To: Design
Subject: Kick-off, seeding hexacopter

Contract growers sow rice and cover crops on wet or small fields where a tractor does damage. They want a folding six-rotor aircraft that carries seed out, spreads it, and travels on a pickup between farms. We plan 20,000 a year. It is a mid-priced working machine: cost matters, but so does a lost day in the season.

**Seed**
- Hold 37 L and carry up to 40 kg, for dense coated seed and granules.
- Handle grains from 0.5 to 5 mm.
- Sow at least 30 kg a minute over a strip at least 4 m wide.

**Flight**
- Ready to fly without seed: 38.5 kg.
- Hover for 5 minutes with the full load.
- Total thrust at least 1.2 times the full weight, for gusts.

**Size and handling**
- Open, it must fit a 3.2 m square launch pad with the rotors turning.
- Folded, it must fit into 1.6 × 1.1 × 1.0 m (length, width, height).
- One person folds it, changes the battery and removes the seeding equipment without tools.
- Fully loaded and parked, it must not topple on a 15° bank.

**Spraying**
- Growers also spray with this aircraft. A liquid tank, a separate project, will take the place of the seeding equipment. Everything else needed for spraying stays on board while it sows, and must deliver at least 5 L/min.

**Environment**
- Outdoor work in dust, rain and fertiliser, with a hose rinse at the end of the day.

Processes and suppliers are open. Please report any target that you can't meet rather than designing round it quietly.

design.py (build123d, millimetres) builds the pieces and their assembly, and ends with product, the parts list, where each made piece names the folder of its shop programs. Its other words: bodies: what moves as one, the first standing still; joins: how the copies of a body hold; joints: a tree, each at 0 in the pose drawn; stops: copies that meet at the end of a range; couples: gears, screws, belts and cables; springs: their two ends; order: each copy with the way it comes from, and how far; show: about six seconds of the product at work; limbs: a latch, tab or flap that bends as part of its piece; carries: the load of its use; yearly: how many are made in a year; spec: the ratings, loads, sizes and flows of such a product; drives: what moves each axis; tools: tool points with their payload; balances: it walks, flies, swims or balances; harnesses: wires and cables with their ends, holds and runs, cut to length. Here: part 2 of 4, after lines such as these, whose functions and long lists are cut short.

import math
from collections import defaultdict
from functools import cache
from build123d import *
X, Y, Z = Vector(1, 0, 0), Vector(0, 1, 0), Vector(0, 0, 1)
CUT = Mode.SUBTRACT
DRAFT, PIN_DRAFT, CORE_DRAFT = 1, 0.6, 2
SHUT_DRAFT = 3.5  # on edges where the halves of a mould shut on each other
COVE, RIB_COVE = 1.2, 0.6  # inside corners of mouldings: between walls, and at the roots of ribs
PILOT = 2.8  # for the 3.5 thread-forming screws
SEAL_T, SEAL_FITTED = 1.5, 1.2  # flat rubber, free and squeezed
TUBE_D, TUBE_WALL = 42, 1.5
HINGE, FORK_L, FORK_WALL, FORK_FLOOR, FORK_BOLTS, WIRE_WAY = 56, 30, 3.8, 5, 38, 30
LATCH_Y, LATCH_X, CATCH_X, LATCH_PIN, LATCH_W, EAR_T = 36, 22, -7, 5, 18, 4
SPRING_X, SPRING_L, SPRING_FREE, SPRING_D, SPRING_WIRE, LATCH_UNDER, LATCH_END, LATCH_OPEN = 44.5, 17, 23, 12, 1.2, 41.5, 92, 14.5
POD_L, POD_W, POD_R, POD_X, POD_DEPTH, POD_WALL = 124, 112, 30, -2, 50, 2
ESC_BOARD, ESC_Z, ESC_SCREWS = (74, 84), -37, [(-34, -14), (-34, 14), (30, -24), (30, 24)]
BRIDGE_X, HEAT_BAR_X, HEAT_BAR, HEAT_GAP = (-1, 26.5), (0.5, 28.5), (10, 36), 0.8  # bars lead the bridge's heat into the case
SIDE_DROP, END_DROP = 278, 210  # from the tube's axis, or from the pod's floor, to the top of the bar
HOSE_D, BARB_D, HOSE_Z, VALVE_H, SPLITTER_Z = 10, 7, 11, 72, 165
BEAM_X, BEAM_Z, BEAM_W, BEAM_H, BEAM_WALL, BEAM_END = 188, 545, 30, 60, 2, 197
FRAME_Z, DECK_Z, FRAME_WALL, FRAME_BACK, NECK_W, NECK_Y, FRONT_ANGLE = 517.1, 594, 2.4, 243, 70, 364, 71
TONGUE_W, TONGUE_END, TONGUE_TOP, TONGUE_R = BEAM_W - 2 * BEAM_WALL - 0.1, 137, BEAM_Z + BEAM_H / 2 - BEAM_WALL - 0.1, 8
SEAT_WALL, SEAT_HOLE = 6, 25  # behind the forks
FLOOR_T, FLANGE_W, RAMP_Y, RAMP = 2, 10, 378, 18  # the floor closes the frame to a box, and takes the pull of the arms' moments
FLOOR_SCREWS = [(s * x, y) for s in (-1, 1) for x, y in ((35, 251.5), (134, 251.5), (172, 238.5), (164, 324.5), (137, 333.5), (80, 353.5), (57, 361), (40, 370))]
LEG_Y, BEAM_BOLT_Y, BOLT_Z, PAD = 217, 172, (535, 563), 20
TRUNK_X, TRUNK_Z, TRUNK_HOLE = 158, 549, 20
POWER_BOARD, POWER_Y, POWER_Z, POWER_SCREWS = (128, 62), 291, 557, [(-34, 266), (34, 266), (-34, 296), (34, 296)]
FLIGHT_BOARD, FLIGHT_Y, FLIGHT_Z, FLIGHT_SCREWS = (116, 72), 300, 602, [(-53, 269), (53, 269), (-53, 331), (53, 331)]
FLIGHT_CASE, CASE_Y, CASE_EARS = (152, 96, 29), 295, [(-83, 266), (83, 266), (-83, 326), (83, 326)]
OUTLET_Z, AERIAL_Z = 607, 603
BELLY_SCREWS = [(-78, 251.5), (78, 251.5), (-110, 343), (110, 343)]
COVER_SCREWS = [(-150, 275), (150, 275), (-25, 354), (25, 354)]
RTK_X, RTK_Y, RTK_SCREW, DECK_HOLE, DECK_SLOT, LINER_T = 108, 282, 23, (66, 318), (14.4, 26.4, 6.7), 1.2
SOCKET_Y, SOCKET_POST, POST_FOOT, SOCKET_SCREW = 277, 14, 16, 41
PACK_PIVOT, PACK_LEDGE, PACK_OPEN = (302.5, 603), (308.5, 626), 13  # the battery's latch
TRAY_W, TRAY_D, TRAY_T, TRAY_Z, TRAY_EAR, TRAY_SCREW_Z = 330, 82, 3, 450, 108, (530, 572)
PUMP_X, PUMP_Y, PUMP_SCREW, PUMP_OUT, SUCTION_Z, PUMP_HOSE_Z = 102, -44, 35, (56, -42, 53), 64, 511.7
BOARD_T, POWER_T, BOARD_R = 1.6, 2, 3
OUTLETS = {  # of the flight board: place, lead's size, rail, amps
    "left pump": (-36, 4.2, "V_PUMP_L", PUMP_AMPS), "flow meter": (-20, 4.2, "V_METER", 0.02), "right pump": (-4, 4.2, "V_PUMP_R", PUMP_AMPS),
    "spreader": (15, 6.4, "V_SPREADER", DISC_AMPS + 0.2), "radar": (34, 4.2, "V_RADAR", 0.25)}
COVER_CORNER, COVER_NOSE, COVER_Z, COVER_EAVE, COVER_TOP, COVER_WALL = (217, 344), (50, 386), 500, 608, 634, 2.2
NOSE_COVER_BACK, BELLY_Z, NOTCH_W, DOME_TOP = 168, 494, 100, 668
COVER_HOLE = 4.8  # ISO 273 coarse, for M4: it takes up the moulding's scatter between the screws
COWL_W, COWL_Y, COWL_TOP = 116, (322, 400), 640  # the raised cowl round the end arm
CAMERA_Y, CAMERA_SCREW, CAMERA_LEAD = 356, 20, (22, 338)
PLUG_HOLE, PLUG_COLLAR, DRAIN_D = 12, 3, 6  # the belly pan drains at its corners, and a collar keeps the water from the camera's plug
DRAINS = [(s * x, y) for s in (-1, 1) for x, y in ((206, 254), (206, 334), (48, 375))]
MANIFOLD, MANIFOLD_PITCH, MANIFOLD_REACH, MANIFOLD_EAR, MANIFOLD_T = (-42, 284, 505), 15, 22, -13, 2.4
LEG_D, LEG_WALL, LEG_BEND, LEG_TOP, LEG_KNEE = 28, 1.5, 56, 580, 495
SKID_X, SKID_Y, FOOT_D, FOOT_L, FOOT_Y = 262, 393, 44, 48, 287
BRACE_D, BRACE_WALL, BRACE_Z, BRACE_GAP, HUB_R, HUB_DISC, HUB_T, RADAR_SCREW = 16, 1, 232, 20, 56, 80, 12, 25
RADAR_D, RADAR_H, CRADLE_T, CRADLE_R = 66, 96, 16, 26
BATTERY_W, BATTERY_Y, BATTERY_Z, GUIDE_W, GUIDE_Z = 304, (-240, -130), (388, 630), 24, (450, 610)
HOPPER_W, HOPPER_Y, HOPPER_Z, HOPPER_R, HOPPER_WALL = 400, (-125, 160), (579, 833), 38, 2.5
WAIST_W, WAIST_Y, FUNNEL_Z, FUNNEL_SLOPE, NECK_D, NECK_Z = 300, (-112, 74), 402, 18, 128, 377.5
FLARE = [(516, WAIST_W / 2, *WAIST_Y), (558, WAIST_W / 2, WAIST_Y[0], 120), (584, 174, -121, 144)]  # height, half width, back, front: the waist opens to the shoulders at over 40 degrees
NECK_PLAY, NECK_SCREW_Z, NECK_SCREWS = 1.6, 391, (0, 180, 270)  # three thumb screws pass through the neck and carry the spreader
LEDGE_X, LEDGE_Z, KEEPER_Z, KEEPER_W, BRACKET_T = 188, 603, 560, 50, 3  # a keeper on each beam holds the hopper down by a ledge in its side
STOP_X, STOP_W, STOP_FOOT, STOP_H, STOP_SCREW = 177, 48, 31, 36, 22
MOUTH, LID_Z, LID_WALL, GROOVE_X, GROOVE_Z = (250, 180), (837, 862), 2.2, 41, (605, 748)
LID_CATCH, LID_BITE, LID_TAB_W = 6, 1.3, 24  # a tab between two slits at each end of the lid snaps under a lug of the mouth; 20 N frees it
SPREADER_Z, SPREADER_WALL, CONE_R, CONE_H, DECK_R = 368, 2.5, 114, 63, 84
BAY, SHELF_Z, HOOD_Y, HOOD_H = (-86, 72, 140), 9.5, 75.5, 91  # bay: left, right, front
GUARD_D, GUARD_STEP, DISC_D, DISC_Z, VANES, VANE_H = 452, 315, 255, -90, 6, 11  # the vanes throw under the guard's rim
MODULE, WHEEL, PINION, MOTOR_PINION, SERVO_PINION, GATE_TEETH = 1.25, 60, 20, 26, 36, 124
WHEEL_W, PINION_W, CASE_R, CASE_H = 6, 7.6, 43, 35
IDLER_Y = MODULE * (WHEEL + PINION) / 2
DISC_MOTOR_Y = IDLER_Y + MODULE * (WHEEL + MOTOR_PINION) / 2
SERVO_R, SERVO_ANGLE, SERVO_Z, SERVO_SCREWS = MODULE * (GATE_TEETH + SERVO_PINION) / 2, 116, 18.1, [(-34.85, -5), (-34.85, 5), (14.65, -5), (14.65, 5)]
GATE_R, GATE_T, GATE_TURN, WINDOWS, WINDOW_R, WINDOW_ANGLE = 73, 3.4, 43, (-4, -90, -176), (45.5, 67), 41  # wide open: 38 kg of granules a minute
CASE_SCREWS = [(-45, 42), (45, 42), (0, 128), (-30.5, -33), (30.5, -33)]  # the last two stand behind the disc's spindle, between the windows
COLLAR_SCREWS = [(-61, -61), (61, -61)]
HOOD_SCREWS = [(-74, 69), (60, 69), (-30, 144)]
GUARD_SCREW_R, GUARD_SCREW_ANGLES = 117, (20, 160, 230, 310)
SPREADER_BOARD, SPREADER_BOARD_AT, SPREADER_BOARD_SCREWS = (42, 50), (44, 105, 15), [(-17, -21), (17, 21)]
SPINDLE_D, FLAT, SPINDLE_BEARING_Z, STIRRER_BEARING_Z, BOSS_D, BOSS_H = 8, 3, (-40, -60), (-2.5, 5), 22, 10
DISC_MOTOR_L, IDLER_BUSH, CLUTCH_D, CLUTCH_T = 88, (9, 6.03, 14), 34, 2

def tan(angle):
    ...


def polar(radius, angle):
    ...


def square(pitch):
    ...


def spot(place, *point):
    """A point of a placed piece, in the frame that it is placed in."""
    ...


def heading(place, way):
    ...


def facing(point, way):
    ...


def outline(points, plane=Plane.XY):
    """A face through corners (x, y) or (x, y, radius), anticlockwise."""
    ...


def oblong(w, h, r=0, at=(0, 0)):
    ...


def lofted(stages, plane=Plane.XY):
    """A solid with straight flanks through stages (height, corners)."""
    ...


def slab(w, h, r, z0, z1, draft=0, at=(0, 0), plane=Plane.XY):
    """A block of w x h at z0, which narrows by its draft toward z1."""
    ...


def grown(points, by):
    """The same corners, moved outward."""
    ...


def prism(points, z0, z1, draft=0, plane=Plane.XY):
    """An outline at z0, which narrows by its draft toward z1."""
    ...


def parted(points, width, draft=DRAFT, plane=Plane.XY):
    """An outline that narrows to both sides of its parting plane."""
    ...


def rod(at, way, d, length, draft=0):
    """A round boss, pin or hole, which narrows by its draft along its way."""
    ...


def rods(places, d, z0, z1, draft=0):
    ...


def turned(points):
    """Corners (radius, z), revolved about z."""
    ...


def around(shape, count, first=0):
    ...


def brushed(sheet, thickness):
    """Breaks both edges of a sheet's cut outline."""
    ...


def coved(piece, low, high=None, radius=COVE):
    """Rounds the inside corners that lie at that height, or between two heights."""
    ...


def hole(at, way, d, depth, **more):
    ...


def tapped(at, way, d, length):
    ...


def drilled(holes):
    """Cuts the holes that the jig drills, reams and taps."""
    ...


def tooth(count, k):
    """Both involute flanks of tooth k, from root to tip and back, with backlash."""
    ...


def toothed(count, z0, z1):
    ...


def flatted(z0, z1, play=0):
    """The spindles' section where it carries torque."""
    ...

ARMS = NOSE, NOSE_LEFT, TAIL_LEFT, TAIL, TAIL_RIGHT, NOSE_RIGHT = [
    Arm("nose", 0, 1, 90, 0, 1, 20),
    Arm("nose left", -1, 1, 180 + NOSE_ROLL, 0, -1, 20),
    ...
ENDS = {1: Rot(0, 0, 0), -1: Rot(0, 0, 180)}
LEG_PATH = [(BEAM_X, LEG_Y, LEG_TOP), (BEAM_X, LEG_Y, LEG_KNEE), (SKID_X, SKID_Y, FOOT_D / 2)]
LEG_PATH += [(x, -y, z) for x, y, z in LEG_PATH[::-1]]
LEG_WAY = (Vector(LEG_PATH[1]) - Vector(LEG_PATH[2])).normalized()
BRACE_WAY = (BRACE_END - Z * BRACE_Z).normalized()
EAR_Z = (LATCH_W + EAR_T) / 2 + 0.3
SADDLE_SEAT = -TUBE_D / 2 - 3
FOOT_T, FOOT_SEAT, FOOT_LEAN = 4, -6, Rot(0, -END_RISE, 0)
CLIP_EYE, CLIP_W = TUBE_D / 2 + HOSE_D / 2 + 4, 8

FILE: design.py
def make_hose_clip():
    """A rubber band on the arm's tube, with an eye for the hose."""
    with BuildPart() as clip:
        add([*rods([(0, 0)], TUBE_D + 3.6, -CLIP_W / 2, CLIP_W / 2, DRAFT), slab(CLIP_EYE - 7.5, HOSE_D + 5, 7.3, -CLIP_W / 2, CLIP_W / 2, DRAFT, at=(CLIP_EYE / 2 + 11.25, 0))])
        add(rods([(0, 0)], TUBE_D - 1, -CLIP_W / 2, CLIP_W / 2, DRAFT) + rods([(CLIP_EYE, 0)], HOSE_D + 0.2, -CLIP_W / 2, CLIP_W / 2, DRAFT), mode=CUT)
    return clip.part


POST_SEAT = 0.9  # a post's rim seats in the round of its socket, this far from the floor
SIDE_POST, END_POST = SIDE_DROP + SADDLE_SEAT - 2 * POST_SEAT, END_DROP + FOOT_SEAT - POST_SEAT


# ---------------------------------------------------------------- frame


def frame_walls(end):
    """A point, the outward normal and the thickness of each wall, anticlockwise. Three of them carry hinge forks."""
    seat = lambda arm: (spot(ENDS[end] * arm.hinge, -FORK_L, 0, 0), heading(ENDS[end] * arm.hinge, X), SEAT_WALL)
    wall = lambda x, y, angle: (Vector(x, y, FRAME_Z), Vector(*polar(1, angle), tan(DRAFT)).normalized(), FRAME_WALL)
    right = [seat(NOSE_RIGHT if end > 0 else TAIL_LEFT), wall(NECK_W / 2, NECK_Y, FRONT_ANGLE), wall(NECK_W / 2, NECK_Y, 0)]
    left = [(*(Vector(-v.X, v.Y, v.Z) for v in w), thick) for *w, thick in right[::-1]]
    return [wall(0, FRAME_BACK, -90), *right, seat(NOSE if end > 0 else TAIL), *left]


def walled(walls, z0, z1, inside=False):
    def corner(a, b, z):
        (c, n), (d, m) = [(normal.dot(point) - inside * thick - normal.Z * z, normal) for point, normal, thick in (a, b)]
        return Vector(c * m.Y - d * n.Y, n.X * d - m.X * c) / n.cross(m).Z + Z * z

    low, high = [[corner(a, b, z) for a, b in zip(walls, walls[1:] + walls[:1])] for z in (z0, z1)]
    sides = [[low[k - 1], low[k], high[k], high[k - 1]] for k in range(len(low))]
    return Solid(Shell([Face(Wire.make_polygon(p)) for p in (low[::-1], high, *sides)])).fix()


def tongue_ends():
    """The room beyond the tongues' leaning ends, where the die shuts on the cores of their channels."""
    lean = (DECK_Z - FRAME_Z) * tan(SHUT_DRAFT)
    return prism([(0, FRAME_Z), (TONGUE_END, FRAME_Z), (TONGUE_END + lean, DECK_Z), (0, DECK_Z)], -2 * BEAM_X, 2 * BEAM_X, plane=Plane.YZ)


def frame_openings():
    """What is open from below: the ramp under the neck, and the channels of both tongues."""
    tongues = [slab(TONGUE_W - 5, LEG_Y - TONGUE_END, 0, FRAME_Z, TONGUE_TOP - 6, DRAFT, at=(s * BEAM_X, (LEG_Y + TONGUE_END) / 2 - 10))
               - [tongue_ends(), rod((s * BEAM_X, LEG_Y, FRAME_Z), Z, LEG_D + 6, 60, -DRAFT),
                  slab(BEAM_W, 3, 0, FRAME_Z, DECK_Z, -DRAFT, at=(s * BEAM_X, BEAM_BOLT_Y + 5.5))] for s in (-1, 1)]  # a rib takes the bolts' squeeze
    return [prism([(RAMP_Y, FRAME_Z), (RAMP_Y + 50, FRAME_Z), (RAMP_Y + 49, FRAME_Z + 49 * tan(RAMP))], -NECK_W, NECK_W, plane=Plane.YZ) & slab(NECK_W + 20, 200, 0, FRAME_Z, 540, 5, at=(0, RAMP_Y)), *tongues]


TRAY = Pos(0, FRAME_BACK, FRAME_Z) * Rot(-DRAFT, 0, 0) * Pos(0, 0, TRAY_Z - FRAME_Z)
TRAY_SCREWS = [(s * TRAY_EAR, z - TRAY_Z) for s in (-1, 1) for z in TRAY_SCREW_Z]
LEGS, LEG_BORE = [(-BEAM_X, LEG_Y), (BEAM_X, LEG_Y)], LEG_D + 0.1
RTK_SCREWS = [(a * RTK_X, RTK_Y + b * RTK_SCREW) for a in (-1, 1) for b in (-1, 1)]
SOCKET_SCREWS, SOCKET_POSTS = [[(-x, SOCKET_Y), (x, SOCKET_Y)] for x in (SOCKET_SCREW, SOCKET_POST)]
STOP_Y = {-1: 0.5 - HOPPER_Y[0], 1: HOPPER_Y[1] + 0.5}
STOP_SCREWS = (-6, 6)


def frame_holes(end):
    holes = []
    for arm in (a for a in ARMS if a.end == end):
        seat = ENDS[end] * arm.hinge
        holes += [hole(spot(seat, -FORK_L, y, z), heading(seat, -X), d, SEAT_WALL + 0.5) for y, z, d in [(0, 0, SEAT_HOLE), *((*p, 5.5) for p in square(FORK_BOLTS))]]
    for s in (-1, 1):
        holes += [hole((s * (BEAM_X + PAD), y, z), -X * s, 5.2, 2 * PAD + 1) for y in (LEG_Y, BEAM_BOLT_Y) for z in BOLT_Z]
        holes += [hole((s * TRUNK_X, FRAME_BACK, TRUNK_Z), Y, TRUNK_HOLE, FRAME_WALL + 1.5)]
        holes += [tapped((s * BEAM_X + x, STOP_Y[end] + STOP_SCREW, TONGUE_TOP), -Z, 4, 8.5) for x in STOP_SCREWS]
    on_deck = COVER_SCREWS + (RTK_SCREWS if end > 0 else SOCKET_SCREWS)
    threads = [(FLOOR_SCREWS, FRAME_Z, Z, 5, 10), (BELLY_SCREWS, FRAME_Z, Z, 4, 10), (POWER_SCREWS, POWER_Z, Z, 3, 7), (on_deck, DECK_Z, -Z, 4, 9)]
    if end > 0:
        threads += [(CASE_EARS, DECK_Z + SEAL_FITTED, -Z, 4, 10), (FLIGHT_SCREWS, DECK_Z, -Z, 3, 9)]
    holes += [tapped((x, y, z), *thread) for places, z, *thread in threads for x, y in places]
    if end > 0:
        return holes + [hole(spot(TRAY, x, 0, z), heading(TRAY, Y), 4.5, FRAME_WALL + 0.5) for x, z in TRAY_SCREWS]
    return holes + [hole((15, *PACK_PIVOT), -X, 4.8, 32, ream=LATCH_PIN - 0.02)]


def front_edge(x, by):
    """A point of the frame's front wall at its foot, moved outward."""
    return x, NECK_Y - (abs(x) - NECK_W / 2) / tan(FRONT_ANGLE) + by / math.sin(math.radians(FRONT_ANGLE))


def make_frame(end, raw=False):
    walls, under, lug = frame_walls(end), DECK_Z - FRAME_WALL, FRAME_Z + 7.5
    bosses = COVER_SCREWS + (RTK_SCREWS + CASE_EARS + FLIGHT_SCREWS if end > 0 else SOCKET_SCREWS)
    flutes = [(x, y) for x, y in FLOOR_SCREWS + BELLY_SCREWS if FRAME_BACK < y < POWER_Y]  # the back wall steps in round its screws
    with BuildPart() as frame:
        add(walled(walls, FRAME_Z, DECK_Z))
        add(rods(LEGS, LEG_D + 7, FRAME_Z, DECK_Z, PIN_DRAFT) + rods([p for p in FLOOR_SCREWS + BELLY_SCREWS if p not in flutes], 10.4, FRAME_Z, lug, CORE_DRAFT))
        for s in (-1, 1):
            add(slab(2 * PAD, 13, 1, FRAME_Z, DECK_Z - 12, PIN_DRAFT, at=(s * BEAM_X, LEG_Y)))
            add(slab(TONGUE_W + 1.7, LEG_Y - TONGUE_END, 1, FRAME_Z, TONGUE_TOP, PIN_DRAFT, at=(s * BEAM_X, (LEG_Y + TONGUE_END) / 2 - 9)) - tongue_ends())
            add([slab(4.4, 22, 0, FRAME_Z, DECK_Z - 6, PIN_DRAFT, at=(s * x, FRAME_BACK - 7.5)) for x in (BEAM_X - 11, BEAM_X + 1)])
            add(prism([front_edge(s * 30, -1), front_edge(s * 165, -1), front_edge(s * 165, FLANGE_W + 0.6), front_edge(s * 30, FLANGE_W + 0.6)][::s], FRAME_Z, FRAME_Z + 3, CORE_DRAFT))
        inside = [slab(2.4, 160, 0, under, under - 6, CORE_DRAFT, at=(s * x, 300)) for s in (-1, 1) for x in (95, 130)]
        inside += rods(bosses, 8.4, under, under - 5, 3) + rods(POWER_SCREWS, 6, POWER_Z, under, -DRAFT)
        inside += rods(flutes, 12.6, FRAME_Z, under, -DRAFT) + [slab(12.2, 20, 0, FRAME_Z, under, -DRAFT, at=(x, y - 10)) for x, y in flutes]
        add(walled(walls, FRAME_Z, under, inside=True) - inside, mode=CUT)
        add(rods(flutes, 7.8, lug, DECK_Z, -DRAFT) + [slab(7.4, 20, 0, lug, DECK_Z, -DRAFT, at=(x, y - 10)) for x, y in flutes], mode=CUT)
        if end > 0:
            add(rods(CASE_EARS, 9, DECK_Z, DECK_Z + SEAL_FITTED, 5))
            add([slab(*DECK_SLOT, DECK_Z, under, 3, at=(s * DECK_HOLE[0], DECK_HOLE[1])) for s in (-1, 1)], mode=CUT)
        else:
            add([slab(EAR_T, 14, 1, DECK_Z, PACK_PIVOT[1] + 6.5, DRAFT, at=(s * EAR_Z, PACK_PIVOT[0])) for s in (-1, 1)])
            add(rod((0, PACK_PIVOT[0] + PACK_SPRING, DECK_Z), Z, 9, 3, 10))  # spring seat
            add(slab(2 * SOCKET_POST + 20, 20, 9, under, DECK_Z, 3, at=(0, SOCKET_Y)), mode=CUT)
        add(rods(LEGS, LEG_D, DECK_Z, LEG_TOP + 3.5, 3) + rods(LEGS, LEG_BORE - 0.4, FRAME_Z, LEG_TOP, PIN_DRAFT) + frame_openings(), mode=CUT)
        if not raw:
            add(rods(LEGS, LEG_BORE, FRAME_Z, LEG_TOP), mode=CUT)
            add([slab(2 * TONGUE_R + 0.02, 100, TONGUE_R, FRAME_Z, TONGUE_TOP + 1, at=(x + s * (TONGUE_W / 2 + TONGUE_R), BEAM_END + TONGUE_R - 50)) for x, _ in LEGS for s in (-1, 1)], mode=CUT)
            drilled(frame_holes(end))
    return frame.part


FLOOR_SIDE = [(160, FRAME_BACK), (166, 232.5, 3), (176, 232.5), (194.5, FRAME_BACK), (173.5, 315), (*front_edge(171, FLANGE_W), 4), front_edge(49, FLANGE_W), (44, RAMP_Y - 3), (NECK_W / 2, RAMP_Y - 3)]
FLOOR_HOLES, RAMP_L = [*((p, 5.2) for p in FLOOR_SCREWS), *((p, 4.5) for p in BELLY_SCREWS), (CAMERA_LEAD, 8)], 38


def floor_plan(reach):
    side = [*FLOOR_SIDE, (NECK_W / 2, RAMP_Y + reach)]
    return [*side, *((-x, *rest) for x, *rest in side[::-1])]


def make_frame_floor():
    (run, rise), (down, out) = polar(RAMP_L, RAMP), polar(FLOOR_T, RAMP)
    ramp = [(RAMP_Y - 2, 0), (RAMP_Y + FLOOR_T * tan(RAMP / 2), 0, 2 * FLOOR_T), (RAMP_Y + run + out, FLOOR_T + rise - down), (RAMP_Y + run, FLOOR_T + rise), (RAMP_Y, FLOOR_T, FLOOR_T), (RAMP_Y - 2, FLOOR_T)]
    with BuildPart() as floor:
        extrude(outline(floor_plan(-2)), FLOOR_T, dir=Z)
        extrude(outline(ramp, Plane.YZ), NECK_W / 2, both=True)
        brushed(floor, FLOOR_T)
        for at, d in FLOOR_HOLES:
            with Locations(at):
                Hole(d / 2)
    return floor.part


PACK_LATCH_HOLES = [hole((0, 0, LATCH_W / 2), -Z, 4.9, LATCH_W + 2, ream=LATCH_PIN + 0.05)]
PACK_SPRING = SPRING_X - LATCH_X


def make_battery_latch(raw=False):
    """Origin on its pin, x away from the pack, y up. The pack's pull shuts it; a thumb on its tab opens it"""
    deck, back, hook = DECK_Z - PACK_PIVOT[1], PACK_LEDGE[0] - PACK_PIVOT[0] + 0.5, PACK_LEDGE[1] - PACK_PIVOT[1] + 0.7
    seat, toe = deck + SPRING_L, deck / math.cos(math.radians(PACK_OPEN)) + 34 * tan(PACK_OPEN)
    with BuildPart() as latch:
        add(parted([(-7.5, deck), (-3.5, deck), (-1, -5.5, 1), (5.5, -5.5, 4), (11, seat, 2), (30, seat, 1), (31.5, toe), (34, toe), (34, seat + 4, 2), (back + 6, seat + 4, 2), (back + 6, 39, 2), (44, 39, 1), (44, 43, 1),
                    (back + 1, 43, 2), (1.5, hook + 4, 1), (1.5, hook), (back, hook, 0.5), (back, 9, 2), (3, 5.5, 1), (-5.5, 5.5, 4)], LATCH_W, 1.5))
        add(parted([(PACK_SPRING - 3.5, seat - 3, 1), (PACK_SPRING + 3.5, seat - 3, 1), (PACK_SPRING + 4, seat + 1), (PACK_SPRING - 4, seat + 1)], 4, 3))  # spring seat
        add([rod((x, y, 0), Z * s, d, LATCH_W / 2, -CORE_DRAFT) for s in (-1, 1) for x, y, d in ((0, 0, 4.2), (back + 1, hook + 6, 3.4))], mode=CUT)
        if not raw:
            drilled(PACK_LATCH_HOLES)
    return latch.part


BEAM_HOLES = [hole((BEAM_W / 2, s * BEAM_BOLT_Y, z - BEAM_Z), -X, 5.2, BEAM_W + 1) for s in (-1, 1) for z in BOLT_Z]
BEAM_HOLES += [hole((x, end * (y + STOP_SCREW), BEAM_H / 2), -Z, 4.5, BEAM_WALL + 1) for x in STOP_SCREWS for y in STOP_Y.values() for end in (-1, 1)]  # either end may look forward
BEAM_HOLES += [hole((BEAM_W / 2, 0, KEEPER_Z - BEAM_Z), -X, 9, BEAM_WALL + 1)]


def make_side_beam():
    with BuildPart() as beam:
        with BuildSketch(Plane.XZ):
            RectangleRounded(BEAM_W, BEAM_H, BEAM_WALL)
            Rectangle(BEAM_W - 2 * BEAM_WALL, BEAM_H - 2 * BEAM_WALL, mode=CUT)
        extrude(amount=BEAM_END, both=True)
        drilled(BEAM_HOLES)
    return beam.part


CRADLE_FOOT, CRADLE_Z = 4.5, (526, 573)
CRADLE_HOLES = [hole((BEAM_X + PAD + 6, 0, z), -X, 5.5, 12) for z in BOLT_Z]


def ring_place(centre, mouth):
    return Plane.XZ.location * Pos(centre.X, centre.Z) * Rot(0, 0, mouth)


def cradle(centre, mouth, strut, pocket, window):
    """A ribbed strut with an open ring, in which a folded arm lies."""
    add(parted(strut, CRADLE_T - 1, plane=Plane.XZ))
    add([prism(pocket, s * 1.3, s * CRADLE_T / 2, -DRAFT, Plane.XZ) for s in (-1, 1)] + [parted(w, 3, -DRAFT, Plane.XZ) for w in window], mode=CUT)
    r, half, lean = CRADLE_R, CRADLE_T / 2, CRADLE_T / 2 * tan(DRAFT)
    place = ring_place(centre, mouth)
    add(turned([(0, -half), (r + 4 - lean, -half), (r + 4, 0), (r + 4 - lean, half), (0, half)]).moved(place))
    add(turned([(0, -half), (r + lean, -half), (r, 0), (r + lean, half), (0, half)]).moved(place), mode=CUT)
    add(parted([(0, -8), (30, -45), (60, -45), (60, 45), (30, 45), (0, 8)], CRADLE_T, -DRAFT).moved(place), mode=CUT)


UPPER_REST, LOWER_REST, UPPER_MOUTH, LOWER_MOUTH = NOSE_RIGHT.crossing(-LEG_Y), TAIL_RIGHT.crossing(BEAM_BOLT_Y), 6, 6


def make_cradle_liner():
    """The folded tube snaps past its two lips"""
    half, ridge, mouth = CRADLE_T / 2 - 1, TUBE_D / 2 + 0.9, 70
    side = CRADLE_R - half * tan(DRAFT)
    with BuildPart() as liner:
        add(turned([(ridge + 2.3, -half), (side, -half), (CRADLE_R - 0.02, 0), (side, half), (ridge + 2.3, half), (ridge, 0)]))
        add(parted([(0, 0), polar(40, -mouth), (50, 0), polar(40, mouth)], 2 * half, -DRAFT), mode=CUT)
    return liner.part


def make_upper_cradle(raw=False):
    x, z = UPPER_REST.X, UPPER_REST.Z
    pad = lambda height: BEAM_X + PAD - (height - FRAME_Z) * tan(PIN_DRAFT)
    face = BEAM_X + PAD + CRADLE_FOOT
    with BuildPart() as piece:
        cradle(UPPER_REST, UPPER_MOUTH,
               [(pad(CRADLE_Z[0]), CRADLE_Z[0]), (face, CRADLE_Z[0]), (face, 578, 6), (x + 6, 606, 6), (x + 6, z - 24), (x - 15, z + 10), (186, DECK_Z + 6, 3), (186, DECK_Z + 0.3), (pad(DECK_Z), DECK_Z + 0.3)],
               [(210.3, 580, 0.9), (x + 2.8, 607.8, 3), (x + 2.8, z - 24), (x - 13, z + 7), (188, DECK_Z + 3.4, 1.2), (210.3, DECK_Z + 3.4, 3)],
               [[(216, 597, 3), (x - 3, 612, 3), (x - 3, z - 35, 3), (x - 26, z - 26, 6)]])
        if not raw:
            drilled(CRADLE_HOLES)
    return piece.part


def make_lower_cradle(raw=False):
    x, z, back = LOWER_REST.X, LOWER_REST.Z, BEAM_X + BEAM_W / 2
    with BuildPart() as piece:
        cradle(LOWER_REST, LOWER_MOUTH,
               [(back + CRADLE_FOOT, CRADLE_Z[1]), (back, CRADLE_Z[1]), (back, 514.7), (176, 514.7), (176, 506, 3), (x - 22, z - 4), (x - 8, z + 24), (back + 14, 512, 20), (back + CRADLE_FOOT, 524, 6)],
               [(back + 11.3, 509.5, 16), (back + 3.5, 519.7, 0.9), (back + 3.5, 511.2, 3), (175.5, 511.2, 1.2), (x - 20, z - 1.5), (x - 10, z + 21.5)], [])
        if not raw:
            drilled(CRADLE_HOLES)
    return piece.part


GUIDE_DEPTH, GUIDE_H, GUIDE_MID = 28, GUIDE_Z[1] - GUIDE_Z[0], sum(GUIDE_Z) / 2


def guide_slots():
    return [slab(GUIDE_W + 10, 15, 0, 4, GUIDE_DEPTH, -3, at=(0, z - GUIDE_MID)) for z in (TRUNK_Z, PUMP_HOSE_Z)]


def make_battery_guide():
    """A rail for the groove in the battery's side; the trunk wires and a hose pass through its slots"""
    with BuildPart() as guide:
        add(slab(GUIDE_W, GUIDE_H, 4, GUIDE_DEPTH, 0, PIN_DRAFT))
        add(slab(GUIDE_W - 5.4, GUIDE_H - 5.4, 2, GUIDE_DEPTH, 4, PIN_DRAFT), mode=CUT)
        coved(guide, 4)
        add([*guide_slots(), *rods([(0, z - GUIDE_MID) for z in BOLT_Z], 5.4, 0, 4, -DRAFT)], mode=CUT)
    return guide.part


TRAY_HOLES = [(a * PUMP_X + b * PUMP_SCREW, PUMP_Y) for a in (-1, 1) for b in (-1, 1)] + [(0, PUMP_Y - 12), (0, PUMP_Y + 12)]
TRAY_EAR_W, TRAY_EAR_H, TRAY_EDGE, TRAY_R = 44, 132, -8, 8


def make_pump_tray():
    t = TRAY_T
    with BuildPart() as tray:
        add(slab(TRAY_W, TRAY_D, TRAY_R, 0, t, at=(0, TRAY_EDGE - TRAY_D / 2)))
        ear = [(TRAY_EDGE, 0), (0, 0, 2 * t), (0, TRAY_EAR_H), (-t, TRAY_EAR_H), (-t, t, t), (TRAY_EDGE, t)]
        add([prism(ear, s * TRAY_EAR - TRAY_EAR_W / 2, s * TRAY_EAR + TRAY_EAR_W / 2, plane=Plane.YZ) for s in (-1, 1)])
        brushed(tray, t)
        add(rods(TRAY_HOLES, 4.5, 0, t) + [rod((x, 0, z), -Y, 4.8, t) for x, z in TRAY_SCREWS], mode=CUT)
    return tray.part


def make_board(size, screws, d=3.8, posts=(), thick=BOARD_T):
    with BuildPart() as board:
        with BuildSketch():
            RectangleRounded(*size, BOARD_R)
            for at, across in [*((p, d) for p in screws), *posts]:
                with Locations(at):
                    Circle(across / 2, mode=CUT)
        extrude(amount=thick)
    return board.part


POWER_HOLES, POWER_POSTS = [(x, y - POWER_Y) for x, y in POWER_SCREWS], [(s * SOCKET_POST, SOCKET_Y - POWER_Y) for s in (-1, 1)]
FLIGHT_HOLES, ESC_HOLES = [(x, y - FLIGHT_Y) for x, y in FLIGHT_SCREWS], [(x - POD_X, y) for x, y in ESC_SCREWS]
ESC_FEED_X, ESC_FEED_Y, ESC_PHASE_X, ESC_PHASE_Y = -21, (-7, 7), 12.75, (-13.5, 0, 13.5)


def flight_case_notches(deep=12, by=0):
    """Where the leads leave: the five outlets at the back, and an aerial's lead at each side."""
    w, d, _ = FLIGHT_CASE
    return [slab(84 + by, deep, 0, 0, 18 + by, 3, at=(0, 1 - d / 2)), *[slab(deep, 8 + by, 0, 0, 12 + by, 3, at=(s * (w / 2 - 1), RTK_Y - CASE_Y)) for s in (-1, 1)]]


def flight_seal_bores():
    """Each lead's bore, with its way out."""
    w, d, _ = FLIGHT_CASE
    bores = [((x, 6 - d / 2, OUTLET_Z - DECK_Z), -Y, size) for x, size, *_ in OUTLETS.values()] + [((s * (w / 2 - 6), RTK_Y - CASE_Y, AERIAL_Z - DECK_Z), X * s, 1.3) for s in (-1, 1)]
    return [(rod(at, out, size, 10), out) for at, out, size in bores]


def make_flight_seal():
    """Lies under the flight case's rim, fills its notches, grips the leads and lines the deck's slots"""
    w, d, _ = FLIGHT_CASE
    with BuildPart() as seal:
        add(slab(w + 4.4, d + 4.4, 9, 0, SEAL_T))
        add(slab(w - 8.4, d - 8.4, 3, 0, SEAL_T), mode=CUT)
        for s in (-1, 1):
            slot = oblong(*DECK_SLOT, (s * DECK_HOLE[0], DECK_HOLE[1] - CASE_Y))
            add([prism(grown(slot, LINER_T), 0, SEAL_T), prism(grown(slot, -0.05), 0, -FRAME_WALL - 0.4, 3)])
            add(prism(grown(slot, -LINER_T), -FRAME_WALL - 0.4, SEAL_T, -DRAFT), mode=CUT)
        add([block.moved(Pos(0, 0, SEAL_FITTED)) for block in flight_case_notches(5.5, 0.5)])
        add([bore for bore, _ in flight_seal_bores()], mode=CUT)
    return seal.part

def make_flight_case():
    (w, d, h), ears = FLIGHT_CASE, [(x, y - CASE_Y) for x, y in CASE_EARS]
    with BuildPart() as case:
        add(slab(w, d, 7, 0, h, 1.5))
        fillet(case.faces().sort_by(Axis.Z)[-1].edges(), 2.5)
        add([slab(2.2, d - 14, 0, h, h + 4, 4, at=(x, 0)) for x in range(-40, 41, 8)] + [slab(15, 11, 3, 0, 2.4, CORE_DRAFT, at=(x - math.copysign(2.5, x), y)) for x, y in ears])
        add([slab(w - 3.6, d - 3.6, 5.2, 0, h - 1.8, CORE_DRAFT), *rods(ears, 4.4, 0, 2.4, -3), *flight_case_notches()], mode=CUT)
    return case.part


# ---------------------------------------------------------------- covers


def cover_plan(back):
    (x, y), (nx, ny) = COVER_CORNER, COVER_NOSE
    return [(-x, back), (x, back), (x, y, 14), (nx, ny, 70), (-nx, ny, 70), (-x, y, 14)]


def cover_body(back, inset):
    """The crowned cover, or with an inset the room under it."""
    rise = COVER_TOP - COVER_EAVE
    radius = (COVER_CORNER[0] ** 2 + rise**2) / (2 * rise)
    solid = prism(grown(cover_plan(back - 40), -inset), COVER_Z, COVER_TOP + 5, 1.5) & rod((0, 0, COVER_TOP - radius), Y, 2 * (radius - inset), 500).rotate(Axis((0, 0, COVER_TOP - radius), Y), 90)
    cowl = prism(grown(oblong(COWL_W, COWL_Y[1] - COWL_Y[0], 16, (0, sum(COWL_Y) / 2)), -inset), COVER_Z, COWL_TOP - inset, 1.5)
    return solid.fillet(9 - inset, [e for e in solid.faces().sort_by(Axis.Z)[-1].edges() if e.center().Y > back - 20]) + cowl.fillet(5 - inset, cowl.faces().sort_by(Axis.Z)[-1].edges())


def cover_openings(end):
    back = NOSE_COVER_BACK if end > 0 else FRAME_BACK
    arms = [slab(50.2, 395, 0, 592, COVER_Z, -SHUT_DRAFT, at=(s * (COVER_CORNER[0] + 10), 250)) for s in (-1, 1)]
    neck = prism([(-NOTCH_W / 2, COVER_Z), (NOTCH_W / 2, COVER_Z), (NECK_W / 2 + 3, DECK_Z + 3, 6), (-NECK_W / 2 - 3, DECK_Z + 3, 6)], -370, -420, plane=Plane.XZ)
    battery = [slab(96.5, 132.5, 8, COVER_TOP + 5, COVER_Z, -SHUT_DRAFT, at=(0, 238)), slab(24.5, 112.5, 3, COWL_TOP + 5, COVER_Z, -SHUT_DRAFT, at=(0, 302))] if end < 0 else []
    return [slab(462, 52, 0, COVER_TOP + 5, COVER_Z, -SHUT_DRAFT, at=(0, back - 26)), neck, *arms, *battery]


def make_cover(end):
    back = NOSE_COVER_BACK if end > 0 else FRAME_BACK
    dome = lambda inset: [turned([(0, DECK_Z + 10), (27 - inset, DECK_Z + 10), (22.5 - inset, DOME_TOP - inset, 7 - inset), (0, DOME_TOP - inset)]).moved(Pos(s * RTK_X, RTK_Y)) for s in (-1, 1) if end > 0]
    with BuildPart() as cover:
        add([cover_body(back, 0), *dome(0)])
        coved(cover, COVER_Z, COVER_TOP)
        room = cover_body(back, COVER_WALL) - rods(COVER_SCREWS, 12.4, DECK_Z, COWL_TOP, -DRAFT)
        add(room.fillet(COVE, [e for e in room.edges() if e.is_closed and e.center().Z > COVER_EAVE]), mode=CUT)  # round at the roots of the screw wells
        add(dome(COVER_WALL) + rods(COVER_SCREWS, 8.4, DECK_Z + 2.5, COWL_TOP + 1, -DRAFT) + rods(COVER_SCREWS, COVER_HOLE, DECK_Z, DECK_Z + 2.5, -DRAFT), mode=CUT)
        add(cover_openings(end), mode=CUT)
    return cover.part


MANIFOLD_SCREW, FLOOR_Z = (MANIFOLD[0], MANIFOLD[1] + MANIFOLD_EAR), FRAME_Z - FLOOR_T


def make_belly_pan():
    plan, floor = [(x, y, r[0] if r else 6) for x, y, *r in cover_plan(FRAME_BACK + 0.5)], BELLY_Z + COVER_WALL
    camera = [(-CAMERA_SCREW, CAMERA_Y), (CAMERA_SCREW, CAMERA_Y)]
    with BuildPart() as pan:
        add(prism(plan, COVER_Z, BELLY_Z, 12))
        add(prism(grown(plan, -COVER_WALL - 0.6), COVER_Z, floor, 12), mode=CUT)
        add(rods([CAMERA_LEAD], PLUG_HOLE + 4, floor, floor + PLUG_COLLAR, DRAFT))
        coved(pan, floor)
        add(lofted([(COVER_Z, oblong(82, 2.6, at=(6.5, COVER_NOSE[1] - 1.45))), (FLOOR_Z + 1, oblong(78, 2, at=(5.5, COVER_NOSE[1] - 1.45)))]) & prism(grown(plan, -0.1), COVER_Z, 530, PIN_DRAFT))  # closes the cover's notch
        add(rods(BELLY_SCREWS, 12, FLOOR_Z, BELLY_Z, -DRAFT) + rods([MANIFOLD_SCREW], 7.4, floor, MANIFOLD[2] - MANIFOLD_T / 2, DRAFT))
        add(rods(BELLY_SCREWS, 7.8, FLOOR_Z - 2.5, BELLY_Z, -DRAFT) + rods(BELLY_SCREWS, 4.4, FLOOR_Z, FLOOR_Z - 2.5, -3) + rods([MANIFOLD_SCREW], PILOT, MANIFOLD[2], floor), mode=CUT)
        add(rods(camera, 4.5, BELLY_Z, floor, -3) + rods([CAMERA_LEAD], PLUG_HOLE, BELLY_Z, floor + PLUG_COLLAR, -3) + rods(DRAINS, DRAIN_D, BELLY_Z, floor, -3), mode=CUT)
    return pan.part


MANIFOLD_PORTS = dict(inlet=((0, 0, 0), -X), left=((0, MANIFOLD_PITCH, 0), -X), right=((0, MANIFOLD_PITCH, 0), X), end=((0, MANIFOLD_PITCH, 0), Y))


def manifold_core(port):
    at, way = MANIFOLD_PORTS[port]
    return rod(Vector(at) + way * MANIFOLD_REACH, -way, 5 if port == "end" else 4.4, MANIFOLD_REACH + (MANIFOLD_PITCH + 2.5 if port == "end" else 0), PIN_DRAFT)


def make_manifold():
    """Shares one pump's flow among three arms; barbs for hose of 7 mm bore"""
    with BuildPart() as manifold:
        add([rod((0, -4.5, 0), Y, 9.4, MANIFOLD_PITCH + 10), parted(oblong(11, 16, 4, (0, MANIFOLD_EAR + 2.5)), MANIFOLD_T)])
        add([rod(Vector(at) + way * (MANIFOLD_REACH - 5), way, BARB_D + 1.3, 5, 7) for at, way in MANIFOLD_PORTS.values()])
        add([rod(at, way, BARB_D, MANIFOLD_REACH) for at, way in MANIFOLD_PORTS.values()])
        add([*map(manifold_core, MANIFOLD_PORTS), rod((0, MANIFOLD_EAR, -MANIFOLD_T / 2), Z, 3.9, MANIFOLD_T)], mode=CUT)
    return manifold.part


# ---------------------------------------------------------------- landing gear

LEG_HOLES = [hole((BEAM_X + LEG_D / 2, s * LEG_Y, z), -X, 5.5, LEG_D + 1) for s in (-1, 1) for z in BOLT_Z]


def make_landing_loop():
    with BuildPart() as loop:
        with BuildLine():
            FilletPolyline(*LEG_PATH, radius=LEG_BEND)
        with BuildSketch(Plane(LEG_PATH[0])):
            Circle(LEG_D / 2)
            Circle(LEG_D / 2 - LEG_WALL, mode=CUT)
        sweep()
        drilled(LEG_HOLES)
    return loop.part


FOOT_BORE = LEG_D + 0.06


def make_foot():
    r, half = FOOT_D / 2, FOOT_L / 2
    with BuildPart() as foot:
        add(turned([(FOOT_BORE / 2, -half), (r, -half, 5), (r, half, 5), (FOOT_BORE / 2, half)]))
        add([turned([(r - 2.5, z - 1, 0.6), (r + 1, z - 2), (r + 1, z + 2), (r - 2.5, z + 1, 0.6)]) for z in (-8, 8)], mode=CUT)
    return foot.part


CLAMP_GAP, TEE_T = 0.25, 8
TEE_ANGLE = 90 - LEG_WAY.get_angle(-BRACE_WAY)
TEE_SCREWS = [(-21, 0), (24.5, 24.5), (24, -6)]


def half_sleeve(angle, d, start, end):
    """Half a sleeve that lies on the parting face."""
    return (rod((start - 1, 0, 0), X, d, end - start + 2) & slab(end - start, d - 0.2, 0, CLAMP_GAP, d, DRAFT, at=((start + end) / 2, 0))).rotate(Axis.Z, angle)


def tee_seats(more=0):
    return rod((0, -40, 0), Y, LEG_D + more, 80) + rod((0, 0, 0), (*polar(1, TEE_ANGLE), 0), BRACE_D + more, 60)


def make_tee_half(threaded):
    """The leg lies along y. The threaded half is the other one's mirror image."""
    with BuildPart() as half:
        add([half_sleeve(90, LEG_D + 5.6, -17, 23), half_sleeve(TEE_ANGLE, BRACE_D + 5.6, 5, 52)])
        add(prism([(-26, -12, 5), (29, -12, 5), (45, 10, 3), (28, 31, 5), (15, 22), (-26, 12, 5)], CLAMP_GAP, 3.2, DRAFT))
        add(rods(TEE_SCREWS, 8.4, CLAMP_GAP, TEE_T, DRAFT))
        add([tee_seats(), *rods(TEE_SCREWS, PILOT if threaded else 3.8, 0, TEE_T)], mode=CUT)
        if threaded:
            mirror(about=Plane.XY, mode=Mode.REPLACE)
    return half.part


BRACE_ANGLES = [math.degrees(math.atan2(b * BRACE_WAY.Y, a * BRACE_WAY.X)) for a in (-1, 1) for b in (-1, 1)]
RADAR_SCREWS = [polar(RADAR_SCREW, a) for a in range(0, 360, 90)]


def hub_seats():
    return [(rod((0, 0, 0), X, BRACE_D, HUB_R + 4) & slab(60, 30, 0, -9, 9, DRAFT, at=(BRACE_GAP + 29.5, 0))).rotate(Axis.Z, a) for a in BRACE_ANGLES]


def make_brace_hub():
    with BuildPart() as hub:
        add([rod((0, 0, CLAMP_GAP), Z, HUB_DISC, 3, DRAFT), *[half_sleeve(a, BRACE_D + 5.6, BRACE_GAP - 3, HUB_R) for a in BRACE_ANGLES], *rods(RADAR_SCREWS, 10, CLAMP_GAP, HUB_T, DRAFT)])
        add(hub_seats() + rods(RADAR_SCREWS, 4.4, 0, HUB_T, -PIN_DRAFT), mode=CUT)
    return hub.part


# ---------------------------------------------------------------- hopper


def mouth(by=0):
    """The hopper's mouth in plan; its sides are drafted from the blow mould's parting at y = 0."""
    x, y = MOUTH[0] / 2, MOUTH[1] / 2
    lean = y * tan(DRAFT)
    return grown([(lean - x, -y, 24), (x - lean, -y, 24), (x, 0), (x - lean, y, 24), (lean - x, y, 24), (-x, 0)], by)


def waist(x, back, front):
    return [(-x - back * tan(DRAFT), back, 30), (x + back * tan(DRAFT), back, 30), (x, 0), (x - front * tan(DRAFT), front, 30), (front * tan(DRAFT) - x, front, 30), (-x, 0)]


@cache
def hopper_body(inset, past=0):
    """The hopper's outside, or with an inset the room in it. Mouth and neck run on by past."""
    low, high = HOPPER_Z[0] + inset, HOPPER_Z[1] - inset
    halves = []
    for y in HOPPER_Y:
        half = slab(HOPPER_W - 2 * inset, high - low, 0, 0, math.copysign(inset, y) - y, DRAFT, at=(0, (low + high) / 2), plane=Plane.XZ)
        half = half.fillet(HOPPER_R - inset, [e for e in half.edges() if abs(e.center().Y) > 1 and e.center().Z > low + 10])
        halves.append(half.fillet(12 - inset, [e for e in half.edges() if abs(e.center().Y) > 1 and e.center().Z < low + 10]))
    r = NECK_D / 2 - inset
    throat = FUNNEL_Z + inset * tan(45 - FUNNEL_SLOPE / 2)
    funnel = turned([(0, NECK_Z - past), (r, NECK_Z - past), (r, throat, 1.5 + inset), (r + 200, throat + 200 * tan(FUNNEL_SLOPE)), (r + 200, 700), (0, 700)]).rotate(Axis.Z, 90)
    grooves = [slab(30 + 0.8 * inset + 2, GROOVE_Z[1] - GROOVE_Z[0] + 0.8 * inset + 2, 10 + 0.4 * inset, 1 - HOPPER_Y[0] - inset, -HOPPER_Y[0] - inset - 5, 45, at=(s * GROOVE_X, sum(GROOVE_Z) / 2), plane=Plane.XZ) for s in (-1, 1)]
    blend = [(7 - u, 5 - v) for u, v in (polar(7 + inset, angle) for angle in (0, 25, 50))]  # where the mouth runs into the shoulders
    blend += [(blend[-1][0] + 6, blend[-1][1] - 5), (blend[-1][0] + 6, -20)]
    lower = lofted([(z + 0.45 * inset, grown(waist(*plan), -inset)) for z, *plan in [(NECK_Z - past - 3, *FLARE[0][1:]), *FLARE, (HOPPER_Z[0] + 20, *FLARE[-1][1:])]])
    ledge = parted(grown([(LEDGE_X, LEDGE_Z, 1), (LEDGE_X + 8, LEDGE_Z), (LEDGE_X + 20, LEDGE_Z - 12), (LEDGE_X + 20, LEDGE_Z + 29), (LEDGE_X, LEDGE_Z + 5, 1)], inset), 2 * HOPPER_Y[1], -DRAFT, Plane.XZ)
    upper = lofted([(LID_Z[1] - LID_WALL - 0.1 + past, mouth(-inset)), *((HOPPER_Z[1] + off, mouth(by)) for by, off in blend)])
    x, z = MOUTH[0] / 2, LID_Z[0] + 2.7
    lug = parted([(x - 2, z), (x + LID_CATCH + LID_BITE, z), (x + LID_CATCH + LID_BITE, z + 1), (x + LID_CATCH - 1, z + 5), (x - 2, z + 5)], 6, CORE_DRAFT, Plane.XZ)  # pinched solid between the mould's halves
    return halves[0] + [halves[1], lower & funnel, upper, *([] if inset else around(lug, 2))] - [*grooves, *around(ledge, 2)]


NECK_HOLES = [hole((*polar(NECK_D / 2 + 1, a), NECK_SCREW_Z), (*polar(-1, a), 0), 6.2, 6) for a in NECK_SCREWS]


def make_hopper():
    with BuildPart() as hopper:
        add(hopper_body(0))
        add(hopper_body(HOPPER_WALL, 1), mode=CUT)
        drilled(NECK_HOLES)
    return hopper.part


SEAL_ROOM = 3


def lid_windows():
    """The hopper's lugs reach through these, over the finger tabs."""
    return around(slab(2 * LID_CATCH, 12, 0, LID_Z[0], LID_Z[0] + 9, 3, at=(MOUTH[0] / 2, 0)), 2)


def lid_slits():
    return [slab(24, 3.6, 0, LID_Z[0], LID_Z[1] - 4, 3, at=(a * (MOUTH[0] / 2 + 10), b * LID_TAB_W / 2)) for a in (-1, 1) for b in (-1, 1)]


def make_hopper_lid():
    low, top = LID_Z
    with BuildPart() as lid:
        add(prism(mouth(SEAL_ROOM + LID_WALL + 0.3), low, top, DRAFT))
        fillet(lid.faces().sort_by(Axis.Z)[-1].edges(), 3)
        add([prism(mouth(SEAL_ROOM + LID_WALL + 3), low, low + 2.5, DRAFT), slab(MOUTH[0] + 36, 60, 8, low, low + 2.5, DRAFT)])  # rim and finger tabs
        coved(lid, low + 2.5)
        add([slab(2, MOUTH[1] + 15, 0, low + 2, top - 5, DRAFT, at=(x, 0)) for x in (-55, 55)])
        add([prism(mouth(SEAL_ROOM + 0.3), low, top - LID_WALL, DRAFT), *lid_windows(), *lid_slits()], mode=CUT)
        coved(lid, top - LID_WALL)
        add([slab(1.6, MOUTH[1] - 16, 0, top - LID_WALL, top - 8, DRAFT, at=(x, 0)) for x in (-75, -25, 25, 75)])
        coved(lid, top - LID_WALL, radius=RIB_COVE)
    return lid.part


def make_lid_seal():
    """A foam strip in the lid, which the mouth squeezes by 30%"""
    low, high = LID_Z[0] + 10, LID_Z[0] + 16
    with BuildPart() as seal:
        add(prism(mouth(SEAL_ROOM + 0.12), low, high, DRAFT))
        add(prism(mouth(SEAL_ROOM - 4.35), low, high), mode=CUT)
    return seal.part


SEAT_W, BUFFER_Y, BUFFER_Z = 26, 40, 530  # buffers centre the hopper's waist between the beams


def make_hopper_seat():
    """A pad on the beam, under the hopper's shoulder"""
    (back, front), t = HOPPER_Y, HOPPER_Z[0] - BEAM_Z - BEAM_H / 2
    with BuildPart() as seat:
        add(parted([(back, 0), (front, 0), (front, t + front * tan(DRAFT)), (0, t), (back, t - back * tan(DRAFT))], SEAT_W, 0, Plane.YZ))
    return seat.part


HOPPER_STOP = (STOP_W, STOP_FOOT, STOP_H, [((s * (BEAM_X - STOP_X) + x, -STOP_SCREW), 4.5) for s in (-1, 1) for x in STOP_SCREWS])
KEEPER_REACH = LEDGE_Z + 0.2 + BRACKET_T - KEEPER_Z
HOPPER_KEEPER = (KEEPER_W, KEEPER_REACH + 30, BEAM_X + BEAM_W / 2 + BRACKET_T - LEDGE_X - 1.5, [((0, -KEEPER_REACH), 10.5)])


def make_angle(width, foot, leg, holes):
    """A bent bracket, with its outer corner on the x axis: the foot lies toward -y, and the leg stands up."""
    t = BRACKET_T
    with BuildPart() as angle:
        extrude(outline([(-foot, 0), (0, 0, 2 * t), (0, leg), (-t, leg), (-t, t, t), (-foot, t)], Plane.YZ), width / 2, both=True)
        for at, d in holes:
            with Locations(at):
                Hole(d / 2)
    return angle.part


# ---------------------------------------------------------------- spreader

BAY_PLAN = [(BAY[0], 5, 10), (BAY[1], 5, 10), (BAY[1], BAY[2], 18), (BAY[0], BAY[2], 18)]
GUARD_SCREWS = [polar(GUARD_SCREW_R, a) for a in GUARD_SCREW_ANGLES]
DISC_MOTOR_SCREWS = [(-14.5, DISC_MOTOR_Y), (14.5, DISC_MOTOR_Y)]  # 775 flange: two M4 at 29, boss 17.5, can 42
SERVO_AT = polar(SERVO_R, SERVO_ANGLE)


def windows(z0, z1):
    sector = Solid.revolve(outline(oblong(WINDOW_R[1] - WINDOW_R[0], z1 - z0, at=(sum(WINDOW_R) / 2, (z0 + z1) / 2)), Plane.XZ), WINDOW_ANGLE, Axis.Z)
    return [sector.rotate(Axis.Z, a - WINDOW_ANGLE / 2) for a in WINDOWS]


def gear_case(by, z0, z1, draft):
    return [slab(2 * (CASE_R + by), IDLER_Y + 2 * (CASE_R + by), CASE_R + by - 1, z0, z1, draft, at=(0, IDLER_Y / 2)), slab(45 + 2 * by, 75 + 2 * by, 21 + by, z0, z1, draft, at=(0, DISC_MOTOR_Y - 15))]


BOSS_HOLES = [hole((0, 0, z), way, 15.75, 5, ream=15.94) for z, way in ((BOSS_H, -Z), (-SPREADER_WALL, Z))]  # two 688-2RS bearings, which also shut the gear case


def make_spreader_body(raw=False):
    w = SPREADER_WALL
    with BuildPart() as body:
        add([turned([(0, -CONE_H), (CONE_R, -CONE_H), (DECK_R, 0), (0, 0)]), prism(BAY_PLAN, 0, -CONE_H, -DRAFT)])
        add([*rods(COLLAR_SCREWS, 8, 0, -22, -DRAFT), *rods(HOOD_SCREWS[2:], 8, 0, -CONE_H, -PIN_DRAFT), *rods(GUARD_SCREWS, 8.4, -CONE_H, 8 - CONE_H, DRAFT)])
        add([slab(12, 2.6, 0, -CONE_H, 7 - CONE_H, DRAFT, at=(GUARD_SCREW_R - 7, 0)).rotate(Axis.Z, a) for a in GUARD_SCREW_ANGLES])
        add([turned([(0, -CONE_H), (CONE_R - 1.1 * w, -CONE_H), (DECK_R - 0.63 * w, -w), (0, -w)]), prism(grown(BAY_PLAN, -w), -w, -CONE_H, -DRAFT)], mode=CUT)
        add(gear_case(0, -CASE_H, -w, -PIN_DRAFT) + rods(HOOD_SCREWS[:2], 7.4, -w, -9, DRAFT))
        coved(body, -w)
        add(rods(CASE_SCREWS, 7.4, -CASE_H, -w, -PIN_DRAFT) + rods(COLLAR_SCREWS, 7.8, -w, -11, DRAFT))
        cores = gear_case(-2, -CASE_H, -w, PIN_DRAFT)
        add([core.fillet(COVE, core.faces().sort_by(Axis.Z)[-1].edges()) for core in cores], mode=CUT)
        add([rod((0, 0, 0), Z, BOSS_D, BOSS_H, PIN_DRAFT), rod((0, IDLER_Y, -w), -Z, 11, 1.4)])
        coved(body, 0)
        add([rod((0, 0, BOSS_H), -Z, 15.2, 5, DRAFT), rod((0, 0, -w), Z, 15.2, 5, DRAFT), rod((0, 0, -w), Z, 14.2, BOSS_H, PIN_DRAFT)], mode=CUT)
        add(windows(-w, 0) + [rod((0, IDLER_Y, -4), Z, 5.96, 4), rod((0, DISC_MOTOR_Y, -w), Z, 17.6, w), *rods(DISC_MOTOR_SCREWS, 4.4, -w, 0)], mode=CUT)
        add(rods(COLLAR_SCREWS + HOOD_SCREWS[:2], PILOT, 0, -11) + rods(HOOD_SCREWS[2:], PILOT, 0, -11) + rods(HOOD_SCREWS[2:], 4.4, -11, -CONE_H, -PIN_DRAFT)
            + rods(CASE_SCREWS, PILOT, -CASE_H, -CASE_H + 12) + rods(CASE_SCREWS, 3.6, 12 - CASE_H, 0, -PIN_DRAFT) + rods(GUARD_SCREWS, PILOT, -CONE_H, 8 - CONE_H), mode=CUT)
        if not raw:
            drilled(BOSS_HOLES)
    return body.part


GEAR_COVER_HOLES = [hole((0, 0, z), way, 15.75, 5, ream=15.94) for z, way in ((-CASE_H, -Z), (SPINDLE_BEARING_Z[1], Z))]  # two 688-2RS bearings


def make_gear_cover(raw=False):
    under, (upper, lower) = -CASE_H - SPREADER_WALL, SPINDLE_BEARING_Z
    with BuildPart() as cover:
        add(gear_case(0, -CASE_H, under, DRAFT) + rods(CASE_SCREWS, 9, -CASE_H, under, DRAFT))
        add([rod((0, 0, under), -Z, 21.4, under - lower, PIN_DRAFT), rod((0, IDLER_Y, -CASE_H), Z, 11, 2.7, DRAFT)])
        coved(cover, under)
        coved(cover, -CASE_H)
        add([rod((0, 0, upper), Z, 15, 5, -DRAFT), rod((0, 0, lower), Z, 15.2, 5, DRAFT), rod((0, 0, lower), Z, 14.2, 21, PIN_DRAFT)], mode=CUT)
        add([rod((0, IDLER_Y, -CASE_H - 0.5), Z, 5.96, 4), *rods(CASE_SCREWS, 3.9, under, -CASE_H)], mode=CUT)
        if not raw:
            drilled(GEAR_COVER_HOLES)
    return cover.part


SLEEVE_TOP, SLEEVE_BORE, NECK_BOSS = 31, (NECK_D + NECK_PLAY) / 2, 82
COLLAR_HOLES = [tapped((*polar(NECK_BOSS, a), NECK_SCREW_Z - SPREADER_Z), (*polar(-1, a), 0), 6, 20) for a in NECK_SCREWS]


def boss_cores():
    return [slab(8.8, 5, 1, SHELF_Z - SPREADER_WALL - COVE, 18, DRAFT, at=(75.1, 0)).rotate(Axis.Z, a) for a in NECK_SCREWS]


def boss_pins():
    return [(rod((*polar(NECK_BOSS + 1, a), NECK_SCREW_Z - SPREADER_Z), (*polar(-1, a), 0), 4.6, 19, PIN_DRAFT), Vector(*polar(1, a))) for a in NECK_SCREWS]


def make_spreader_collar(raw=False):
    w, under, neck = SPREADER_WALL, SHELF_Z - SPREADER_WALL, SLEEVE_BORE
    servo = [(SERVO_AT[0] + x, SERVO_AT[1] + y) for x, y in SERVO_SCREWS]
    board = [(SPREADER_BOARD_AT[0] + x, SPREADER_BOARD_AT[1] + y) for x, y in SPREADER_BOARD_SCREWS]
    with BuildPart() as collar:
        add([rod((0, 0, 0), Z, 2 * DECK_R, SHELF_Z, DRAFT), prism(BAY_PLAN, 0, SHELF_Z, DRAFT)])
        add([rod((0, 0, 0), Z, 2 * (DECK_R - w), under, DRAFT), prism(grown(BAY_PLAN, -w), 0, under, DRAFT)], mode=CUT)
        add([turned([(68.1, GATE_T + 0.4), (70.4, GATE_T + 0.4), (70.5, under), (68, under)]), rod((0, 0, SHELF_Z), Z, 2 * neck + 7, SLEEVE_TOP - SHELF_Z, PIN_DRAFT)])
        coved(collar, under)
        coved(collar, SHELF_Z)
        add([*rods(COLLAR_SCREWS + HOOD_SCREWS, 9, 0, SHELF_Z, DRAFT), slab(6, 6, 0, 0, SHELF_Z, DRAFT, at=(HOOD_SCREWS[2][0], BAY[2] + 1))])
        add([slab(18, 11, 1, SHELF_Z, 28, PIN_DRAFT, at=(NECK_BOSS - 9, 0)).rotate(Axis.Z, a) for a in NECK_SCREWS])
        add(rods(servo, 7.4, SHELF_Z, SERVO_Z - 2.5, DRAFT) + rods(board, 7.4, SHELF_Z, SPREADER_BOARD_AT[2], DRAFT) + rods(HOOD_SCREWS, 7.4, SHELF_Z, HOOD_Z, DRAFT))
        add([rod((0, 0, under), Z, 2 * neck, SLEEVE_TOP, -PIN_DRAFT), *boss_cores(), *(pin for pin, _ in boss_pins()), rod((0, DISC_MOTOR_Y, under), Z, 43, w), slab(41, 20.6, 0, under, SHELF_Z, at=(SERVO_AT[0] - 10.1, SERVO_AT[1]))], mode=CUT)
        add(rods(servo + board, PILOT, under, SERVO_Z) + rods(COLLAR_SCREWS + HOOD_SCREWS, 3.9, 0, HOOD_Z), mode=CUT)
        if not raw:
            drilled(COLLAR_HOLES)
    return collar.part


HOOD_PLAN, HOOD_Z, HOOD_SOCKET_Z = [(BAY[0], HOOD_Y, 5), (BAY[1], HOOD_Y, 5), *BAY_PLAN[2:]], SHELF_Z + SEAL_FITTED, 62
HOOD_SOCKET = facing((BAY[1] - (HOOD_SOCKET_Z - HOOD_Z) * tan(DRAFT), 94, HOOD_SOCKET_Z), (1, 0, tan(DRAFT)))
HOOD_HOLES = [hole(HOOD_SOCKET.position, heading(HOOD_SOCKET, -Z), 16, 3)]
HOOD_GASKET = (grown(HOOD_PLAN, -0.2), grown(HOOD_PLAN, -3.2))


def make_hood_gasket():
    with BuildPart() as gasket:
        extrude(outline(HOOD_GASKET[0]) - outline(HOOD_GASKET[1]), SEAL_T, dir=Z)
    return gasket.part


def make_spreader_hood(raw=False):
    """Shuts in motor, servo and board, and gives the motor's heat to the downwash."""
    with BuildPart() as hood:
        add(prism(HOOD_PLAN, HOOD_Z, HOOD_H, DRAFT))
        fillet(hood.faces().sort_by(Axis.Z)[-1].edges(), 3)
        add([slab(11, 13, 4, HOOD_Z, HOOD_Z + 2.5, DRAFT, at=(x, y + (2 if y < HOOD_Y else -1.5))) for x, y in HOOD_SCREWS])
        add([slab(2.4, 50, 0, HOOD_H, HOOD_H + 8, 3, at=(x, (HOOD_Y + BAY[2]) / 2)) for x in range(-40, 41, 8)])
        add([prism(grown(HOOD_PLAN, -2), HOOD_Z, DISC_MOTOR_L + HEAT_GAP, DRAFT), *rods(HOOD_SCREWS, 3.9, HOOD_Z, HOOD_Z + 2.5, -3)], mode=CUT)
        if not raw:
            drilled(HOOD_HOLES)
    return hood.part


def make_disc_guard():
    top, step, r, t = -CONE_H, GUARD_STEP / 2, GUARD_D / 2, SPREADER_WALL
    with BuildPart() as guard:
        add(turned([(CONE_R - 6, top - t), (step - 5, top - t, 2), (step - 1, top - 8 - t, 4.5), (r, top - 10 - t), (r, top - 10), (step + 0.6, top - 8, 2), (step - 3.4, top, 4.5), (CONE_R - 6, top)]))
        add(rods(GUARD_SCREWS, 4, top - t, top), mode=CUT)
    return guard.part


DISC_SEAT = -66


def make_disc():
    top = DISC_Z + SPREADER_WALL
    with BuildPart() as disc:
        add([rod((0, 0, DISC_Z), Z, DISC_D, SPREADER_WALL, DRAFT), rod((0, 0, top), Z, 14, DISC_SEAT - top, PIN_DRAFT)])
        add(around(slab(DISC_D / 2 - 7, 2.4, 0, top, top + VANE_H, DRAFT, at=(DISC_D / 4 + 2, 0)), VANES))
        add(around(slab(DISC_D / 2 - 16, 1.8, 0, DISC_Z, DISC_Z - 2.5, 3, at=(DISC_D / 4 + 1, 0)), VANES, 180 / VANES))  # ribs
        add(flatted(DISC_Z, DISC_SEAT, 0.05), mode=CUT)
    return disc.part


def make_gate():
    first, last = [round(a * GATE_TEETH / 360) for a in (SERVO_ANGLE - GATE_TURN - 9, SERVO_ANGLE + 9)]
    with BuildPart() as gate:
        add([rod((0, 0, 0), Z, 2 * GATE_R, GATE_T), prism([(0, 0), *[p for k in range(first, last + 1) for p in tooth(GATE_TEETH, k)]], 0, GATE_T)])
        add([*windows(0, GATE_T), rod((0, 0, 0), Z, BOSS_D + 0.3, GATE_T), rod((0, 0, 0), Z, BOSS_D + 0.3 + 2 * COVE, COVE, 45)], mode=CUT)
    return gate.part


def recess(inner, outer, z0, z1):
    lean = abs(z1 - z0) * tan(DRAFT)
    return turned([(inner, z0), (outer, z0), (outer - lean, z1), (inner + lean, z1)])


IDLER_HOLES = [hole((0, 0, 0), Z, 8.8, WHEEL_W + PINION_W + 2, ream=IDLER_BUSH[0] - 0.06)]
WEB_R, WEB_T = (15, MODULE * WHEEL / 2 - 4.5), 2.6


def make_idler(raw=False):
    with BuildPart() as gear:
        add([toothed(WHEEL, 0, WHEEL_W), toothed(PINION, WHEEL_W, WHEEL_W + PINION_W)])
        add([recess(7, WEB_R[1], 0, WHEEL_W - WEB_T), recess(7, 8.9, 3, WHEEL_W + PINION_W - 3), rod((0, 0, 0), Z, 8.2, 20, -DRAFT)], mode=CUT)
        if not raw:
            drilled(IDLER_HOLES)
    return gear.part
